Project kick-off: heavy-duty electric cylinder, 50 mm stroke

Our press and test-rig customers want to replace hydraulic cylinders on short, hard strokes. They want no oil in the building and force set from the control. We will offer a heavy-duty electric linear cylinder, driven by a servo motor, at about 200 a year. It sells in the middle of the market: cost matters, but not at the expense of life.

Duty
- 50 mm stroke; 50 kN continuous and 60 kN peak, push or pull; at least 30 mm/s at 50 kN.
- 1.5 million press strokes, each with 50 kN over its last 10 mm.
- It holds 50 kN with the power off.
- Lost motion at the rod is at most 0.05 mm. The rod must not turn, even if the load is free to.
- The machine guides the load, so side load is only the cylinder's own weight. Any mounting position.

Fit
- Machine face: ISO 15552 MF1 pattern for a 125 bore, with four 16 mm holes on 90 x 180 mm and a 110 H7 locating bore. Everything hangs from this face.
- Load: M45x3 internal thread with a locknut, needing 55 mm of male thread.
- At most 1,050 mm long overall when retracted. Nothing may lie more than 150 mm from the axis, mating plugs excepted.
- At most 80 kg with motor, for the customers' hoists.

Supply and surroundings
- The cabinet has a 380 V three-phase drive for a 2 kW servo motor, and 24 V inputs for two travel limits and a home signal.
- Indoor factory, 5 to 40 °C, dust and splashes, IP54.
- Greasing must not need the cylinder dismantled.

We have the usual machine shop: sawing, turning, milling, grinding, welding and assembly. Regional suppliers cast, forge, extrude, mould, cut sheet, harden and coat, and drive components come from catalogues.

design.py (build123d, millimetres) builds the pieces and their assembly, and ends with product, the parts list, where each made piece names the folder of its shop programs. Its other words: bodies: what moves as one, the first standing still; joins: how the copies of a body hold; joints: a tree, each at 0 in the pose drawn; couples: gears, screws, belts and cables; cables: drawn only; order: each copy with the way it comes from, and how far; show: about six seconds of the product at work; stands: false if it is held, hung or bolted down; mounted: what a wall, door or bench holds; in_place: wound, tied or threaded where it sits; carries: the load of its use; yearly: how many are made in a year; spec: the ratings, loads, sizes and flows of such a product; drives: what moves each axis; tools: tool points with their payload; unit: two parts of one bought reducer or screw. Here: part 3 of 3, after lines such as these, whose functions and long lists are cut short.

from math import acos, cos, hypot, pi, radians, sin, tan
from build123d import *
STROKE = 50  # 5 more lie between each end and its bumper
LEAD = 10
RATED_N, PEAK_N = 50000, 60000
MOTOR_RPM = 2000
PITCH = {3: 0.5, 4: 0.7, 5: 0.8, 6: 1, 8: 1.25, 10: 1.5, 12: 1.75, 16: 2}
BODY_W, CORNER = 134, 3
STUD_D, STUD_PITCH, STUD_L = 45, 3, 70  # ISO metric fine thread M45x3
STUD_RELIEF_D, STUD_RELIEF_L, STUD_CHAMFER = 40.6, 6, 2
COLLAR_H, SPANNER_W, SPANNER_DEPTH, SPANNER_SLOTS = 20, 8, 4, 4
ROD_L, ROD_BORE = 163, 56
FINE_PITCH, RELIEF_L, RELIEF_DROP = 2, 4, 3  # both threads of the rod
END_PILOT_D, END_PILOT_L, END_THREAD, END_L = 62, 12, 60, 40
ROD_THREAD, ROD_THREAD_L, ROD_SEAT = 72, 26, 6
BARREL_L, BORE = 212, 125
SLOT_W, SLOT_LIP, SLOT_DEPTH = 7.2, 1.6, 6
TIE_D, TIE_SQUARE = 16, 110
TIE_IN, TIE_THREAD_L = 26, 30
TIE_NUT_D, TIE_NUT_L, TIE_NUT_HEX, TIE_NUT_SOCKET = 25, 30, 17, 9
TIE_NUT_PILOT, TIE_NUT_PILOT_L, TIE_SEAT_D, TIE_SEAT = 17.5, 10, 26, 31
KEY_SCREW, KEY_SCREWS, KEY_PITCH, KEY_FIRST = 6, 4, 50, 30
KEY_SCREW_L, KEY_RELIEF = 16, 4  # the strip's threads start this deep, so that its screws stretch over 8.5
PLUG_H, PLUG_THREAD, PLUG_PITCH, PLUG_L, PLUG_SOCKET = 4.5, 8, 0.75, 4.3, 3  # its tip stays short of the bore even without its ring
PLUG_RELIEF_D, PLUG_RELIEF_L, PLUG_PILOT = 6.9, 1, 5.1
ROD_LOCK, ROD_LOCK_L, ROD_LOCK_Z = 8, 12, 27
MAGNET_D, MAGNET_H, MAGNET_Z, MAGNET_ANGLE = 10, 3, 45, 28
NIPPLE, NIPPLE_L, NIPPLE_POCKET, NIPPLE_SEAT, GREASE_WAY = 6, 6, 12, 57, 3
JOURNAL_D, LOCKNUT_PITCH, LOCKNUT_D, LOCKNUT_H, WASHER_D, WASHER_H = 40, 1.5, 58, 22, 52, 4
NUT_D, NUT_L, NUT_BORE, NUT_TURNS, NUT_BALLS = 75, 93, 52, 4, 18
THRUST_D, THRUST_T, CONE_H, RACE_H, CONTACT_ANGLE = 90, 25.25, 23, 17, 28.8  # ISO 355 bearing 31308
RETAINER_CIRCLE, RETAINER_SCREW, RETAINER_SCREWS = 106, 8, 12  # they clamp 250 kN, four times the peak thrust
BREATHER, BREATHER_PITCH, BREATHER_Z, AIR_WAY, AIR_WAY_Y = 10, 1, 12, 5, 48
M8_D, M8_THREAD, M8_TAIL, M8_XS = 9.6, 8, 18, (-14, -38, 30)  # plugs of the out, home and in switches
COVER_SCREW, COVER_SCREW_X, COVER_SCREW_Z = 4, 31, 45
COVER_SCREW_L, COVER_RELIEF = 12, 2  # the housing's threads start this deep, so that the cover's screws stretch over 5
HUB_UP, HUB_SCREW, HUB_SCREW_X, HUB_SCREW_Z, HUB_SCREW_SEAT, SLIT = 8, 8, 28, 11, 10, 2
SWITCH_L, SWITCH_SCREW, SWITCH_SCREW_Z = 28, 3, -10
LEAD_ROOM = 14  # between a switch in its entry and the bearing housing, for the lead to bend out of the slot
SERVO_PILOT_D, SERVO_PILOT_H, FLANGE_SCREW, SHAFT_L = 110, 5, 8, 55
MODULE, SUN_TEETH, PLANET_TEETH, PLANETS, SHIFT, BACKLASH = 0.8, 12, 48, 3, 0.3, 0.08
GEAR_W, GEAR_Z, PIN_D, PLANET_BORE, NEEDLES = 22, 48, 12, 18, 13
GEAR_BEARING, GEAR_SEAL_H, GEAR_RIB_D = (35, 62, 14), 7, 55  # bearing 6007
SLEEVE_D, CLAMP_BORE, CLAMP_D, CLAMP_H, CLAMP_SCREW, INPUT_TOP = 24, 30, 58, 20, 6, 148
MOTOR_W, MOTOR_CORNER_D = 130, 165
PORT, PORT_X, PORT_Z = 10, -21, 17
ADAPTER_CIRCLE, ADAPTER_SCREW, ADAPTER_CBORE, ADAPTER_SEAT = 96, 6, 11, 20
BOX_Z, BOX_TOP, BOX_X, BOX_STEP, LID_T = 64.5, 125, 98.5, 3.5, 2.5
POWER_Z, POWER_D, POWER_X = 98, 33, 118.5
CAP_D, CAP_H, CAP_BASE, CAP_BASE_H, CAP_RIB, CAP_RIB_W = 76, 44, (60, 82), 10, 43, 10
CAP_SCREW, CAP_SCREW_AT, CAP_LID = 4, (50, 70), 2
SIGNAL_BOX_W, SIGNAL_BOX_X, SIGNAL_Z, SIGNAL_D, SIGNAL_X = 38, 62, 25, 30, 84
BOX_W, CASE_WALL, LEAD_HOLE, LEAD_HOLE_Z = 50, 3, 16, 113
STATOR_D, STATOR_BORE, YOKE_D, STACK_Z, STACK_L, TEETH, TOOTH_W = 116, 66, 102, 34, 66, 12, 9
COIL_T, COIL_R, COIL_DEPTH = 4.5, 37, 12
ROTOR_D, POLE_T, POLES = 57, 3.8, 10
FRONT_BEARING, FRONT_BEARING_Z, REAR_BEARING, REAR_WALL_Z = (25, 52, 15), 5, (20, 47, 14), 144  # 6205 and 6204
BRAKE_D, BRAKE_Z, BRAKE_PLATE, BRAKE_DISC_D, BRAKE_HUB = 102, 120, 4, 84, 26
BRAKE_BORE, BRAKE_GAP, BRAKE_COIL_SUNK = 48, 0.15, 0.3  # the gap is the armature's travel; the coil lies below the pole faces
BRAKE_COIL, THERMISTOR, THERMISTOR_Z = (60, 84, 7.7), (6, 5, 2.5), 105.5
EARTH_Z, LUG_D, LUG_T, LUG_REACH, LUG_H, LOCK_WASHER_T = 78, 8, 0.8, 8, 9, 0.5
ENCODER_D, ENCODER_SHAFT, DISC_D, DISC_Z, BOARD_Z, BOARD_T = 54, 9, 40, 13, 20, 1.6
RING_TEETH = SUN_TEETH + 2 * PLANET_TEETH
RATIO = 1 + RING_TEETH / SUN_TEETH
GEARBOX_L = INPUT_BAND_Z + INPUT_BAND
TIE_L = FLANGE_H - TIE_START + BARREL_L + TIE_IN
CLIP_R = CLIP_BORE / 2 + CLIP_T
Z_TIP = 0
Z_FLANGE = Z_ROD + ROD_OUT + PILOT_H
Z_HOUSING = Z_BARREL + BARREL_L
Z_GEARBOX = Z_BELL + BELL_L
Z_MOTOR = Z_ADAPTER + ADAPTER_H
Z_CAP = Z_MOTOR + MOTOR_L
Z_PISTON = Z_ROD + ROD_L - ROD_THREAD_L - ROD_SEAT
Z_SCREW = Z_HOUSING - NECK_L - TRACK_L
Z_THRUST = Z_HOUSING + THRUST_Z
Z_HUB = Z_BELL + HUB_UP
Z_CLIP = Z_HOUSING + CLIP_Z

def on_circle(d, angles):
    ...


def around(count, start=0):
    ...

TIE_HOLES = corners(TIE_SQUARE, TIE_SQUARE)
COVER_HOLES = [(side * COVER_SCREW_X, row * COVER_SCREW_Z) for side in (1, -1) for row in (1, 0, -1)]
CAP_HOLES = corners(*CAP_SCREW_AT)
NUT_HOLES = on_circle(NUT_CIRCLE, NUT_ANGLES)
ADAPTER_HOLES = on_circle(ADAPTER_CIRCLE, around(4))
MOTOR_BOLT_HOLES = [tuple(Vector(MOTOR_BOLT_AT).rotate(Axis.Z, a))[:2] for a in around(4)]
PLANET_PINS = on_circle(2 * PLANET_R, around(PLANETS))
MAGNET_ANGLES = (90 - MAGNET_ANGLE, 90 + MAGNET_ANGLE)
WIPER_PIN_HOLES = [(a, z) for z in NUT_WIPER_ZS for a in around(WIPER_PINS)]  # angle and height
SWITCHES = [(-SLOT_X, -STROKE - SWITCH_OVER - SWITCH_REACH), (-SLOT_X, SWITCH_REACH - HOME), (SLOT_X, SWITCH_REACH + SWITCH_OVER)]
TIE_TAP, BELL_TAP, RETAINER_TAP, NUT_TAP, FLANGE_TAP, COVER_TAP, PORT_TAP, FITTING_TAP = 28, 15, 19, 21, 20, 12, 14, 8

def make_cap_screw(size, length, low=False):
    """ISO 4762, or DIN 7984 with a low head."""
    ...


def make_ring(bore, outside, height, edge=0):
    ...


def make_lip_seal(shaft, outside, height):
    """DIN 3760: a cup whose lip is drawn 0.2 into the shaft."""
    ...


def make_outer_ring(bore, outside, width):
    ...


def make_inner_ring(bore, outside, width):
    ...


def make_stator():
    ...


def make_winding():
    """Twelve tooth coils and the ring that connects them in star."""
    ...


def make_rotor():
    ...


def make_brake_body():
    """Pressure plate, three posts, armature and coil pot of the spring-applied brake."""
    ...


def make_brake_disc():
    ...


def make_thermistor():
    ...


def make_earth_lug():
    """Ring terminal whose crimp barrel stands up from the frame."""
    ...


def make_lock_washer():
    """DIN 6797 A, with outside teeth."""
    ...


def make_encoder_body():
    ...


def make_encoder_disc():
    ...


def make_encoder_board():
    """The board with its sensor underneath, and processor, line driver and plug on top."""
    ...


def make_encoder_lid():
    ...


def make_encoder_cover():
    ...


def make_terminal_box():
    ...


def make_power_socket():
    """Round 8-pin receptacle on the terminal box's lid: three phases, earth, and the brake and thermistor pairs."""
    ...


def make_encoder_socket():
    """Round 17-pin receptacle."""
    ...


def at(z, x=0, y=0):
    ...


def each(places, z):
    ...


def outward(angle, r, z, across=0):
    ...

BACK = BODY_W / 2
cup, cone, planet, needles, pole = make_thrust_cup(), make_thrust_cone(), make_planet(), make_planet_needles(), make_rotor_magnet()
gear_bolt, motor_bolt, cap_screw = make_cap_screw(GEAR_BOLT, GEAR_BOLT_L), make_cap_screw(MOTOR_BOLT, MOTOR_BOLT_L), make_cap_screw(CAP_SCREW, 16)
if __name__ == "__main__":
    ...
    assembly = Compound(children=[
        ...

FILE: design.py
        *[place * motor_bolt for place in each(MOTOR_BOLT_HOLES, Z_CAP)],  # Motor bolt
        at(Z_MOTOR + STACK_Z) * make_stator(),  # Stator-1
        at(Z_MOTOR + STACK_Z) * make_winding(),  # Winding-1
        outward(0, COIL_R + COIL_DEPTH, Z_MOTOR + THERMISTOR_Z) * make_thermistor(),  # Thermistor-1
        at(Z_MOTOR) * make_rotor(),  # Rotor-1
        *[at(Z_MOTOR + STACK_Z) * Rot(0, 0, a) * pole for a in around(POLES)],  # Rotor magnet
        at(Z_MOTOR - SERVO_PILOT_H + 1) * make_lip_seal(FRONT_BEARING[0], FRONT_BEARING[1] - 12, GEAR_SEAL_H),  # Motor seal-1
        at(Z_MOTOR + FRONT_BEARING_Z) * make_outer_ring(*FRONT_BEARING),  # Front bearing outer-1
        at(Z_MOTOR + FRONT_BEARING_Z) * make_inner_ring(*FRONT_BEARING),  # Front bearing inner-1
        at(Z_MOTOR + REAR_WALL_Z) * make_outer_ring(*REAR_BEARING),  # Rear bearing outer-1
        at(Z_MOTOR + REAR_WALL_Z) * make_inner_ring(*REAR_BEARING),  # Rear bearing inner-1
        at(Z_MOTOR + BRAKE_Z) * make_brake_body(),  # Brake body-1
        at(Z_MOTOR + BRAKE_Z + 3 * BRAKE_PLATE + BRAKE_COIL_SUNK) * make_ring(*BRAKE_COIL),  # Brake coil-1
        at(Z_MOTOR + BRAKE_Z + BRAKE_PLATE) * make_brake_disc(),  # Brake disc-1
        at(Z_CAP) * make_encoder_body(),  # Encoder body-1
        at(Z_CAP + DISC_Z) * make_encoder_disc(),  # Encoder disc-1
        at(Z_CAP + BOARD_Z) * make_encoder_board(),  # Encoder board-1
        at(Z_CAP) * make_encoder_cover(),  # Encoder cover-1
        at(Z_CAP + CAP_H - CAP_LID) * make_encoder_lid(),  # Encoder lid-1
        *[place * cap_screw for place in each(CAP_HOLES, Z_CAP + CAP_BASE_H)],  # Encoder cover screw
        outward(0, SIGNAL_BOX_X, Z_CAP + SIGNAL_Z) * make_encoder_socket(),  # Encoder socket-1
        at(Z_MOTOR) * make_terminal_box(),  # Terminal box-1
        outward(0, BOX_X, Z_MOTOR + POWER_Z) * make_power_socket(),  # Power socket-1
        outward(0, MOTOR_W / 2, Z_MOTOR + EARTH_Z) * make_earth_lug(),  # Earth lug-1
        outward(0, MOTOR_W / 2 + LUG_T, Z_MOTOR + EARTH_Z) * make_lock_washer(),  # Toothed lock washer-1
        outward(0, MOTOR_W / 2 + LUG_T + LOCK_WASHER_T, Z_MOTOR + EARTH_Z) * make_cap_screw(CAP_SCREW, 6),  # Earth screw-1
    ])


# ================================================================ product
def copies(name, *numbers):
    """Names of copies: copies("Planet", 3) gives the first three, copies("Planet", 2, 3) the second to the third."""
    first, last = (1, *numbers)[-2:]
    return [f"{name}-{k}" for k in range(first, last + 1)]


def thread(male, d, pitch, start, end):
    return {"male": male, "d": d, "pitch": pitch, "from": list(start), "to": list(end)}


def axial(male, d, pitch, z0, z1):
    return thread(male, d, pitch, (0, 0, z0), (0, 0, z1))


def made(folder, material, finish, *threads):
    return {"folder": folder, "material": material, "finish": finish, **({"threads": list(threads)} if threads else {})}


def bought(name, material, finish, *threads, **more):
    return {"bought": name, "material": material, "finish": finish, **({"threads": list(threads)} if threads else {}), **more}


def screw(name):
    return {"bought": name, "finish": "zinc steel"}


def put(what, way, travel):
    return {"put": [what] if isinstance(what, str) else what, "from": list(way), "travel": travel}


def lead(d, finish, *points):
    return {"d": d, "finish": finish, "through": [["frame", list(place), list(way)] for place, way in points]}


ABOVE, BELOW, FRONT, BEHIND, LEFT, RIGHT = (0, 0, 1), (0, 0, -1), (0, -1, 0), (0, 1, 0), (-1, 0, 0), (1, 0, 0)
GREY, STEEL, ALU, NICKEL = "#bebeb4 paint", "alloy steel 42CrMo4", "aluminium 6061-T6", "nickel"
BEARING_STEEL, GEAR_STEEL, BOLT_STEEL, DIE_CAST = "bearing steel 100Cr6", "case-hardening steel 16MnCr5", "bolt steel 23MnB4", "aluminium A380"
MOTOR = "servo motor 130 mm, 380 V 2 kW, 9.55 N m at 2000 rpm, with 24 V 20 N m brake, 23-bit encoder and PTC thermal protector"
GEARBOX = "planetary gearbox 120 mm, ratio 10, 95 N m"
BALL_SCREW = "ball screw 50 x 10 with flanged nut, 60 kN dynamic, class C7, axial play 0.02 at most, ends and grease hole machined to order"
THRUST_BEARING = "tapered roller bearing 31308, 40 x 90 x 25.25"

MOTOR_PARTS = {  # piece: copies, material, finish
    "Motor flange": (1, DIE_CAST, GREY), "Motor frame": (1, "aluminium 6063-T6", GREY), "Motor bolt": (4, BOLT_STEEL, "zinc steel"), "Stator": (1, "electrical steel M270-35A", "steel"),
    "Winding": (1, "copper", "copper"), "Rotor": (1, "steel C45", "steel"), "Rotor magnet": (POLES, "sintered steel", NICKEL), "Motor seal": (1, "rubber NBR", "black rubber"),
    "Front bearing outer": (1, BEARING_STEEL, "steel"), "Front bearing inner": (1, BEARING_STEEL, "steel"),
    "Rear bearing outer": (1, BEARING_STEEL, "steel"), "Rear bearing inner": (1, BEARING_STEEL, "steel"),
    "Brake body": (1, "mild steel S235", "zinc steel"), "Brake coil": (1, "copper", "copper"), "Brake disc": (1, "bakelite", "brown plastic"),
    "Encoder body": (1, ALU, "aluminium"), "Encoder disc": (1, "glass", "clear"), "Encoder board": (1, "FR4", "green plastic"),
    "Encoder cover": (1, DIE_CAST, GREY), "Encoder lid": (1, DIE_CAST, GREY), "Encoder cover screw": (4, BOLT_STEEL, "zinc steel"), "Encoder socket": (1, ALU, NICKEL),
    "Terminal box": (1, DIE_CAST, GREY), "Power socket": (1, ALU, NICKEL), "Earth lug": (1, "copper", NICKEL), "Earth screw": (1, BOLT_STEEL, "zinc steel"),
    "Toothed lock washer": (1, "spring steel", "zinc steel"), "Thermistor": (1, "bakelite", "black plastic")}
GEARBOX_PARTS = {
    "Gearbox output housing": (1, ALU, "aluminium"), "Ring gear": (1, STEEL, NICKEL), "Gearbox input housing": (1, ALU, "aluminium"), "Gearbox bolt": (4, BOLT_STEEL, "zinc steel"),
    "Gearbox bearing outer": (3, BEARING_STEEL, "steel"), "Gearbox bearing inner": (3, BEARING_STEEL, "steel"), "Gearbox seal": (2, "rubber NBR", "black rubber"),
    "Planet carrier": (1, STEEL, "steel"), "Planet": (PLANETS, GEAR_STEEL, "steel"), "Planet needles": (PLANETS, BEARING_STEEL, "steel"), "Sun shaft": (1, GEAR_STEEL, "steel"),
    "Input sleeve": (1, ALU, "aluminium"), "Clamp ring": (1, STEEL, "blackened steel"), "Clamp screw": (1, BOLT_STEEL, "blackened steel")}

NUT_INSERTS = [*copies("Ball return", NUT_TURNS), *copies("Wiper pin", len(WIPER_PIN_HOLES))]
NUT_COPIES = ["Ball nut-1", *NUT_INSERTS, *copies("Nut wiper", 2)]


def unit(name, parts):
    return {piece: bought(name, material, finish) for piece, (_, material, finish) in parts.items()}


def unit_copies(parts):
    return [copy for piece, (count, *_) in parts.items() for copy in copies(piece, count)]


def hub_thread():
    return thread(False, HUB_SCREW, PITCH[HUB_SCREW], (-HUB_SCREW_X, SLIT / 2, HUB_SCREW_Z), (-HUB_SCREW_X, 24, HUB_SCREW_Z))


def hinge(name, on, moves, x, y, z):
    return {"name": name, "type": "hinge", "on": on, "moves": moves, "at": [x, y, z], "axis": list(ABOVE)}


def switch_lead(slot_x, over_magnet, plug_x, in_slot):
    """From the switch's upper end along its slot, out onto the barrel's back, and up to its plug."""
    start = Z_PISTON + MAGNET_Z + over_magnet + SWITCH_L / 2
    return lead(2.6, "black rubber", ((slot_x, BACK - 3.5, start), ABOVE), ((slot_x, BACK - 3.5, start + in_slot), ABOVE),
                ((slot_x, BACK + 2.5, start + in_slot + 20), ABOVE), ((plug_x, BACK + CLIP_R, Z_CLIP - M8_TAIL), ABOVE))


def slide_in(copy, over_magnet):
    """A switch drops into its slot at the barrel's rear end, and slides down to its place."""
    return {"put": [copy], "path": [[0, 0, Z_HOUSING - LEAD_ROOM - SWITCH_L / 2 - (Z_PISTON + MAGNET_Z + over_magnet)], [0, 15, 0]]}


def phase_lead(y, finish):
    return lead(2.4, finish, ((BOX_X - 8, y, Z_MOTOR + POWER_Z + 3), LEFT), ((MOTOR_W / 2, y, Z_MOTOR + LEAD_HOLE_Z - 1), LEFT), ((COIL_R + COIL_DEPTH / 2 - 0.3, y, Z_MOTOR + LEAD_HOLE_Z - 1), LEFT))


def brake_lead(y, finish):
    """Through the frame, up between frame and brake, and into the coil pot."""
    bend, low, high = 5, Z_MOTOR + LEAD_HOLE_Z + 4, Z_MOTOR + BRAKE_Z + 4 * BRAKE_PLATE
    run = BRAKE_D / 2 + bend
    return lead(1.4, finish, ((BOX_X - 8, y, Z_MOTOR + POWER_Z + 8), LEFT), ((MOTOR_W / 2, y, low), LEFT), ((run + bend, y, low), LEFT),
                ((run, y, low + bend), ABOVE), ((run, y, high - bend), ABOVE), ((BRAKE_D / 2, y, high), LEFT))


def thermistor_lead(y):
    height = Z_MOTOR + THERMISTOR_Z + 1.5
    return lead(1, "black plastic", ((BOX_X - 8, y, Z_MOTOR + POWER_Z - 2), LEFT), ((MOTOR_W / 2, y, height), LEFT), ((COIL_R + COIL_DEPTH + THERMISTOR[2], y, height), LEFT))


product = {
    "name": "Heavy-duty electric cylinder, frame 125, 50 mm stroke, 50 kN",
    "yearly": 200,
    "pieces": {
        "Front flange": made("front_flange", "steel C45", NICKEL),
        "Rod bush": made("rod_bush", "phosphor bronze", "bronze"),
        "Barrel": made("barrel", "aluminium 6063-T6", "anodised aluminium", thread(False, PLUG_THREAD, PLUG_PITCH, (0, -BODY_W / 2, BARREL_L / 2), (0, -BORE / 2, BARREL_L / 2))),
        "Key strip": made("key_strip", "phosphor bronze", "bronze"),
        "Grease plug": made("grease_plug", "stainless steel 303", "stainless steel", axial(True, PLUG_THREAD, PLUG_PITCH, -PLUG_L, -PLUG_RELIEF_L)),
        "Tie rod": made("tie_rod", STEEL, "zinc steel", axial(True, TIE_D, PITCH[TIE_D], 0, TIE_THREAD_L), axial(True, TIE_D, PITCH[TIE_D], TIE_L - TIE_THREAD_L, TIE_L)),
        "Tie rod nut": made("tie_rod_nut", STEEL, "blackened steel", axial(False, TIE_D, PITCH[TIE_D], 0, TIE_NUT_L - TIE_NUT_PILOT_L)),
        "Bearing housing": made("bearing_housing", "steel C45", NICKEL, *[thread(False, TIE_D, PITCH[TIE_D], (x, y, 0), (x, y, TIE_TAP)) for x, y in TIE_HOLES]),
        "Cup spacer": made("cup_spacer", "steel C45", "steel"),
        "Thrust washer": made("thrust_washer", "steel C45", "steel"),
        "Bearing retainer": made("bearing_retainer", "steel C45", "blackened steel"),
        "Coupling housing": made("coupling_housing", ALU, "anodised aluminium"),
        "Window cover": made("window_cover", "aluminium 5052-H32", "anodised aluminium"),
        "Motor adapter": made("motor_adapter", ALU, "anodised aluminium"),
        "Piston": made("piston", "steel C45", "steel", axial(False, ROD_THREAD, FINE_PITCH, ROD_SEAT, ROD_SEAT + ROD_THREAD_L - 1)),
        "Magnet cup": made("magnet_cup", "brass C360", "brass"),
        "Rod": made("rod", "steel C45", "chrome", axial(True, ROD_THREAD, FINE_PITCH, ROD_L - ROD_THREAD_L + RELIEF_L, ROD_L), axial(False, END_THREAD, FINE_PITCH, END_PILOT_L + 1, END_L + 2)),
        "Rod end": made("rod_end", STEEL, NICKEL, axial(True, END_THREAD, FINE_PITCH, END_PILOT_L - 1 + RELIEF_L, END_L), axial(True, STUD_D, STUD_PITCH, -COLLAR_H - STUD_L, -COLLAR_H - STUD_RELIEF_L)),
        "Tip guide": made("tip_guide", "acetal (POM)", "white plastic"),
        **unit(MOTOR, MOTOR_PARTS),
        **unit(GEARBOX, GEARBOX_PARTS),
        "Gearbox input housing": bought(GEARBOX, ALU, "aluminium", *[thread(False, ADAPTER_SCREW, PITCH[ADAPTER_SCREW], (x, y, GEARBOX_L), (x, y, GEARBOX_L - 14)) for x, y in ADAPTER_HOLES]),
        "Clamp ring": bought(GEARBOX, STEEL, "blackened steel", thread(False, CLAMP_SCREW, PITCH[CLAMP_SCREW], (PORT_X, SLIT / 2, 0), (PORT_X, 16, 0))),
        "Clamp screw": bought(GEARBOX, BOLT_STEEL, "blackened steel", axial(True, CLAMP_SCREW, PITCH[CLAMP_SCREW], 0, -20)),
        "Ball screw": bought(BALL_SCREW, BEARING_STEEL, "steel", axial(True, JOURNAL_D, LOCKNUT_PITCH, Z_THRUST + CONE_H + WASHER_H - Z_SCREW, Z_HUB - Z_SCREW)),
        "Ball nut": bought(BALL_SCREW, BEARING_STEEL, "steel"),
        "Ball return": bought(BALL_SCREW, BEARING_STEEL, "blackened steel"),
        "Nut wiper": bought(BALL_SCREW, "acetal (POM)", "white plastic"),
        "Wiper pin": bought(BALL_SCREW, "spring steel", "blackened steel"),
        "Thrust bearing cup": bought(THRUST_BEARING, BEARING_STEEL, "steel"),
        "Thrust bearing cone": bought(THRUST_BEARING, BEARING_STEEL, "steel"),
        "Locknut": bought("precision locknut M40x1.5, 58 x 22, with three locking screws", STEEL, "blackened steel", axial(False, JOURNAL_D, LOCKNUT_PITCH, 0, LOCKNUT_H)),
        "Screw hub": bought("jaw coupling size 38, clamping hub, bore 32 with keyway", "steel C45", "blackened steel", hub_thread()),
        "Gearbox hub": bought("jaw coupling size 38, clamping hub, bore 25 with keyway", "steel C45", "blackened steel", hub_thread()),
        "Spider": bought("jaw coupling size 38, polyurethane spider 98 Shore A, 325 N m", "TPU", "red plastic"),
        "Screw key": bought("parallel key DIN 6885 A 10x8x36", "steel C45", "steel"),
        "Gearbox key": bought("parallel key DIN 6885 A 8x7x40", "steel C45", "steel"),
        "Circlip": bought("circlip DIN 471 25x1.2", "spring steel", "blackened steel", flexible=True),
        "Shaft seal": bought("shaft seal DIN 3760 50x65x8 NBR", "rubber NBR", "black rubber"),
        "Wiper": bought("rod wiper 80x88x4.5/6 polyurethane", "TPU", "dark grey plastic"),
        "Front bumper": bought("polyurethane buffer ring 84x102x6", "TPU", "#8a3a2a plastic"),
        "Rear bumper": bought("polyurethane buffer ring 54x72x6", "TPU", "#8a3a2a plastic"),
        "Wear band": bought("guide tape 14.8x2.5, filled PTFE, for an ISO 10766 groove", "PTFE", "#d8cc98 plastic"),
        "O-ring": {"bought": "ORING 120x2.5", "material": "rubber NBR"},
        "Magnet": {"bought": "MAGNET 10x3"},
        "Grease nipple": bought("grease nipple DIN 3405 A M6x1", "steel C45", "zinc steel", axial(True, NIPPLE, PITCH[NIPPLE], 0, -NIPPLE_L)),
        "Breather": bought("sintered bronze breather M10x1", "brass C360", "brass", axial(True, BREATHER, BREATHER_PITCH, 0, -6)),
        "Switch": bought("magnetic cylinder switch for T-slots, 24 V 100 mA, with lead", "PA6-GF30", "black plastic", thread(False, SWITCH_SCREW, PITCH[SWITCH_SCREW], (0, SWITCH_SCREW_Z, 0), (0, SWITCH_SCREW_Z, 0.4 - SLOT_DEPTH))),
        "Switch plug": bought("M8 plug, 3 pins, 30 V 3 A, moulded on the switch's lead", "TPU", "black plastic"),
        "Plug clip": bought("nylon P-clip 8 x 9.5, for M4", "PA6", "black plastic", flexible=True),
        "Cover seal": bought("O-ring 90x2 NBR, laid round the window", "rubber NBR", "black rubber"),
        "Plug seal": bought("polyamide sealing ring DIN 7603 8x11.5x1", "PA6", "white plastic"),
        "Dowel": {"bought": "ISO2338 5x10"},
        "Key screw": screw(f"ISO4762 M{KEY_SCREW}x{KEY_SCREW_L}"),
        "Nut screw": screw("ISO4762 M10x35"),
        "Retainer screw": screw("ISO4762 M8x35"),
        "Housing screw": screw("ISO4762 M8x130"),
        "Hub screw": screw("ISO4762 M8x30"),
        "Adapter screw": screw("ISO4762 M6x30"),
        "Cover screw": screw(f"ISO4762 M{COVER_SCREW}x{COVER_SCREW_L}"),
        "Flange screw": bought("low head cap screw DIN 7984 M8x25", BOLT_STEEL, "zinc steel", axial(True, FLANGE_SCREW, PITCH[FLANGE_SCREW], 0, -25)),
        "Rod set screw": bought("set screw M8x12 with a brass pad", BOLT_STEEL, "blackened steel", axial(True, ROD_LOCK, PITCH[ROD_LOCK], 0, -ROD_LOCK_L)),
        "Rod end set screw": screw("ISO4026 M6x8"),
        "Switch screw": screw("ISO4026 M3x6"),
        "Port plug": screw("ISO4026 M10x10"),
    },
    "bodies": {
        "frame": ["Front flange-1"],
        "rod": ["Piston-1", *NUT_COPIES, "Rod-1", "Rod end-1", "Rod set screw-1", "Rod end set screw-1", "Grease nipple-1",
                *copies("Nut screw", len(NUT_HOLES)), *copies("Wear band", 2), *copies("Magnet cup", 2), *copies("Magnet", 2)],
        "screw": ["Ball screw-1", "Tip guide-1", "Circlip-1", "Thrust washer-1", "Locknut-1", "Screw key-1", "Screw hub-1", "Spider-1", "Gearbox hub-1", "Gearbox key-1",
                  "Planet carrier-1", *copies("Thrust bearing cone", 2), *copies("Hub screw", 2), *copies("Gearbox bearing inner", 2)],
        "rotor": ["Rotor-1", "Front bearing inner-1", "Rear bearing inner-1", "Brake disc-1", "Encoder disc-1", "Sun shaft-1", "Input sleeve-1", "Clamp ring-1",
                  "Clamp screw-1", "Gearbox bearing inner-3", *copies("Rotor magnet", POLES)],
        **{f"planet {k}": [f"Planet-{k}", f"Planet needles-{k}"] for k in range(1, PLANETS + 1)},
    },
    "joins": [
        ["Rod bush-1", "Front flange-1", "press"], ["Front bumper-1", "Front flange-1", "glue"], ["Wiper-1", "Front flange-1", "snap"],
        ["Rear bumper-1", "Bearing housing-1", "glue"],
        # Seal, dowels (m6) and cones (on k5) are drawn at nominal size; their interference is in their tolerances
        ["Shaft seal-1", "Bearing housing-1", "press"],
        ["Dowel-1", "Front flange-1", "press"], ["Dowel-2", "Bearing housing-1", "press"], ["Dowel-3", "Bearing housing-1", "press"],
        *[[dowel, "Key strip-1", "press"] for dowel in copies("Dowel", 4, 5)],
        *[[cone, "Ball screw-1", "press"] for cone in copies("Thrust bearing cone", 2)],
        *[[insert, "Ball nut-1", "press"] for insert in NUT_INSERTS],
        ["Circlip-1", "Ball screw-1", "snap"], ["Screw hub-1", "Ball screw-1", "clamp"], ["Gearbox hub-1", "Planet carrier-1", "clamp"],
        ["Input sleeve-1", "Rotor-1", "clamp"], ["Clamp ring-1", "Sun shaft-1", "clamp"],  # one ring squeezes the slit hub and sleeve onto the shaft
        ["O-ring-1", "Front flange-1", "snap"], ["O-ring-2", "Bearing housing-1", "snap"],  # stretched into their grooves
        *[[f"Plug clip-{k}", f"Switch plug-{k}", "clamp"] for k in (1, 2, 3)],
        *[[f"Magnet cup-{k}", "Piston-1", "glue"] for k in (1, 2)], *[[f"Magnet-{k}", f"Magnet cup-{k}", "glue"] for k in (1, 2)],
    ],
    "joints": [
        {"name": "stroke", "type": "slide", "on": "frame", "moves": "rod", "at": [0, 0, Z_FLANGE], "axis": list(BELOW), "range": [0, STROKE]},
        hinge("screw", "frame", "screw", 0, 0, Z_THRUST),
        hinge("motor", "frame", "rotor", 0, 0, Z_MOTOR),
        *[hinge(f"planet {k}", "screw", f"planet {k}", x, y, Z_GEARBOX + GEAR_Z + GEAR_W / 2) for k, (x, y) in enumerate(PLANET_PINS, 1)],
    ],
    "couples": [
        {"follows": "screw", "drive": "stroke", "ratio": 360 / LEAD, "between": ["Ball screw-1", "Ball nut-1"], "unit": True},
        {"follows": "motor", "drive": "screw", "ratio": RATIO, "between": ["Sun shaft-1", "Planet carrier-1"], "unit": True},
        *[{"follows": f"planet {k}", "drive": "screw", "ratio": -RING_TEETH / PLANET_TEETH, "between": [f"Planet-{k}", "Planet carrier-1"], "unit": True} for k in range(1, PLANETS + 1)],
    ],
    # 9.55 N m x 10 x 0.95 (gearbox) x 0.9 (screw) x 2 pi / 10 mm gives 51 kN; the drive caps the peak.
    "drives": [{"joint": "stroke", "by": ["Stator-1", "Rotor-1"], "rated": RATED_N, "peak": PEAK_N, "speed": round(MOTOR_RPM / 60 / RATIO * LEAD), "brake": True}],
    "tools": [{"on": "Rod end-1", "at": [0, 0, Z_TIP], "payload_kg": 5000}],  # the rated thrust of 50 kN, given as a mass
    # All supplies come from the servo drive's cabinet.
    # The cabinet's cables, left out, plug into the motor's two sockets and onto the three M8 plugs.
    #   three phases, 380 V, 6 A rated and 18 A peak: power socket (23 A pins) -> red, white and blue leads -> winding
    #   protective earth: power socket -> green lead -> earth lug, screwed to the frame
    #   the drive's motor temperature input: power socket -> black pair -> thermistor on the winding
    #   24 V 0.8 A from the drive's brake output: power socket -> yellow pair -> brake coil
    #   5 V 0.2 A and the serial pair of the drive's encoder input: encoder socket -> grey cable -> encoder board
    #   24 V 0.1 A to the drive's two travel inhibits and its home input: M8 plugs -> black two-core leads -> switches
    # The cabinet holds the circuit breaker. The spare length of the switch leads, tucked into the slots, is left out
    # The stop button at the cabinet works on the drive's safe torque off and drops the brake.
    "cables": [
        phase_lead(-3.5, "red plastic"), phase_lead(0, "white plastic"), phase_lead(3.5, "blue plastic"),
        lead(2.4, "green plastic", ((BOX_X - 8, 0, Z_MOTOR + POWER_Z - 7), LEFT), ((MOTOR_W / 2 + LUG_H, 0, Z_MOTOR + EARTH_Z + LUG_REACH), LEFT)),
        brake_lead(-1.5, "yellow plastic"), brake_lead(1.5, "yellow plastic"),
        thermistor_lead(-1.5), thermistor_lead(1.5),
        lead(4, "grey plastic", ((SIGNAL_BOX_X - 8, 0, Z_CAP + SIGNAL_Z + 2), LEFT), ((15, 0, Z_CAP + BOARD_Z + BOARD_T + 3), LEFT)),
        *[switch_lead(*where, x, in_slot) for where, x, in_slot in zip(SWITCHES, M8_XS, (25, 20, 20))],
    ],
    # ISO 4762 screws are class 10.9. Tie rods and screws of M6 and up go in with medium threadlocker, which also seals the key screws and the port plug.
    # The cover screws take low-strength threadlocker.
    # Torques in N m: rod and rod end 700, locknut 300, tie rod nuts 80, nut screws 45, retainer screws 34, housing and flange screws 15, key screws 5, grease plug 2.
    "order": [
        put("Bearing housing-1", ABOVE, 100),
        put("Shaft seal-1", ABOVE, 90),
        put("Rear bumper-1", BELOW, 30),
        put("O-ring-2", BELOW, 20),
        put("Dowel-2", BELOW, 20),
        put("Dowel-3", ABOVE, 20),
        # A bench fixture holds the piston by its slot, and a four-pronged socket on the collar tightens both right-hand threads in series,
        # with high-strength threadlocker: 72 kN on the rod's shoulder and 81 kN on the rod end's. No tool grips the chrome, and the key strip takes none of it.
        {"group": "ram", "steps": [
            put("Piston-1", ABOVE, 100),
            put("Rod-1", BELOW, 50),
            put("Rod end-1", BELOW, 50),
            put("Rod set screw-1", LEFT, 35),
            put("Rod end set screw-1", BEHIND, 15),
            put("Grease nipple-1", FRONT, 25),
            *[put(f"{piece}-{k}", (*way, 0), 15) for k, way in enumerate(on_circle(2, MAGNET_ANGLES), 1) for piece in ("Magnet cup", "Magnet")]]},
        {"group": "spindle", "steps": [
            put(["Ball screw-1", *NUT_COPIES], ABOVE, 100),
            put("Tip guide-1", BELOW, 30),
            put("Circlip-1", BELOW, 15),
            put("@ram", BELOW, 180),
            put(copies("Nut screw", len(NUT_HOLES)), ABOVE, 50),
            {"put": copies("Wear band", 2), "in_place": "wound"}]},
        put("@spindle", BELOW, 180),
        # The bearing pair is gauged first; spacer and retainer are ground to it and kept with it. A keyed bar holds the screw against the locknut.
        put(["Thrust bearing cup-1", "Thrust bearing cone-1"], ABOVE, 130),
        put("Cup spacer-1", ABOVE, 120),
        put(["Thrust bearing cup-2", "Thrust bearing cone-2"], ABOVE, 110),
        put("Thrust washer-1", ABOVE, 80),
        put("Locknut-1", ABOVE, 80),
        put("Bearing retainer-1", ABOVE, 80),
        put(copies("Retainer screw", RETAINER_SCREWS), ABOVE, 40),
        # The strip, with sealant on its back, is located by its dowels before it is screwed tight. To change it, push the dowels in from outside.
        {"group": "key", "steps": [
            put("Key strip-1", ABOVE, 100),
            put(copies("Dowel", 4, 5), RIGHT, 15),
            put("Grease nipple-4", RIGHT, 15)]},
        {"group": "barrel", "steps": [
            put("Barrel-1", ABOVE, 100),
            {"put": ["@key"], "path": [[-8, 0, 0], [0, 0, 210]]},
            put(copies("Key screw", KEY_SCREWS), RIGHT, 20)]},
        put("@barrel", BELOW, 380),
        put(copies("Tie rod", 4), BELOW, 280),
        {"group": "flange", "steps": [
            put("Front flange-1", ABOVE, 100),
            put("Rod bush-1", ABOVE, 55),
            put("Front bumper-1", ABOVE, 15),
            put("O-ring-1", ABOVE, 15),
            put("Dowel-1", ABOVE, 20),
            put("Grease nipple-3", RIGHT, 20),
            put("Wiper-1", BELOW, 15)]},
        put("@flange", BELOW, 175),  # over the collar, whose slots are filled with plastic slips to spare the wiper
        put(copies("Tie rod nut", 4), BELOW, 40),
        put("Screw key-1", RIGHT, 15),
        put("Screw hub-1", ABOVE, 55),
        put("Hub screw-1", FRONT, 60),
        put("Spider-1", ABOVE, 30),
        put("Coupling housing-1", ABOVE, 90),
        put(copies("Housing screw", 4), ABOVE, 160),
        {"group": "gearbox", "steps": [
            put(unit_copies(GEARBOX_PARTS), ABOVE, 100),
            put("Gearbox key-1", RIGHT, 15),
            put("Gearbox hub-1", BELOW, 55),
            put("Hub screw-2", BEHIND, 60)]},
        put("@gearbox", ABOVE, 90),
        put(copies("Flange screw", 4), ABOVE, 35),
        put("Motor adapter-1", ABOVE, 40),
        put(copies("Adapter screw", 4), ABOVE, 55),
        put(unit_copies(MOTOR_PARTS), ABOVE, 65),
        put(copies("Flange screw", 5, 8), ABOVE, 35),
        put("Port plug-1", FRONT, 20),
        put("Cover seal-1", BEHIND, 10),
        put("Window cover-1", BEHIND, 20),
        put(copies("Cover screw", len(COVER_HOLES)), BEHIND, 20),
        *[slide_in(f"Switch-{k}", over_magnet) for k, (_, over_magnet) in enumerate(SWITCHES, 1)],
        put(copies("Switch screw", 3), BEHIND, 12),
        *[step for k in (1, 2, 3) for step in (
            {"group": f"plug {k}", "steps": [put(f"Switch plug-{k}", BEHIND, 20), {"put": [f"Plug clip-{k}"], "in_place": "opened"}]},
            put(f"@plug {k}", BEHIND, 20),
            put(f"Cover screw-{len(COVER_HOLES) + k}", BEHIND, 20))],
        put(["Grease nipple-2", "Breather-1"], BEHIND, 20),
        put("Plug seal-1", FRONT, 10),
        put("Grease plug-1", FRONT, 15),
    ],
    "show": [
        {"move": {"stroke": 40}, "seconds": 2},
        {"move": {"stroke": STROKE}, "seconds": 1.2, "steady": True},
        {"move": {"stroke": STROKE}, "seconds": 0.5},
        {"move": {"stroke": 0}, "seconds": 2.5},
    ],
    "carries": [{"on": ["Rod end-1"], "newtons": RATED_N, "way": list(ABOVE)}],
    "stands": False,
    "mounted": ["Front flange-1"],
    "spec": {
        "grams": 65000,
        "size": [None, None, Z_CAP + CAP_H - Z_TIP],
        "volts": 380, "watts": 2000, "ip": 54,
        "mates": [["Rod end-1", "M45x3"]],
        "loads": [{"joint": "stroke", "newtons": PEAK_N}],
    },
}
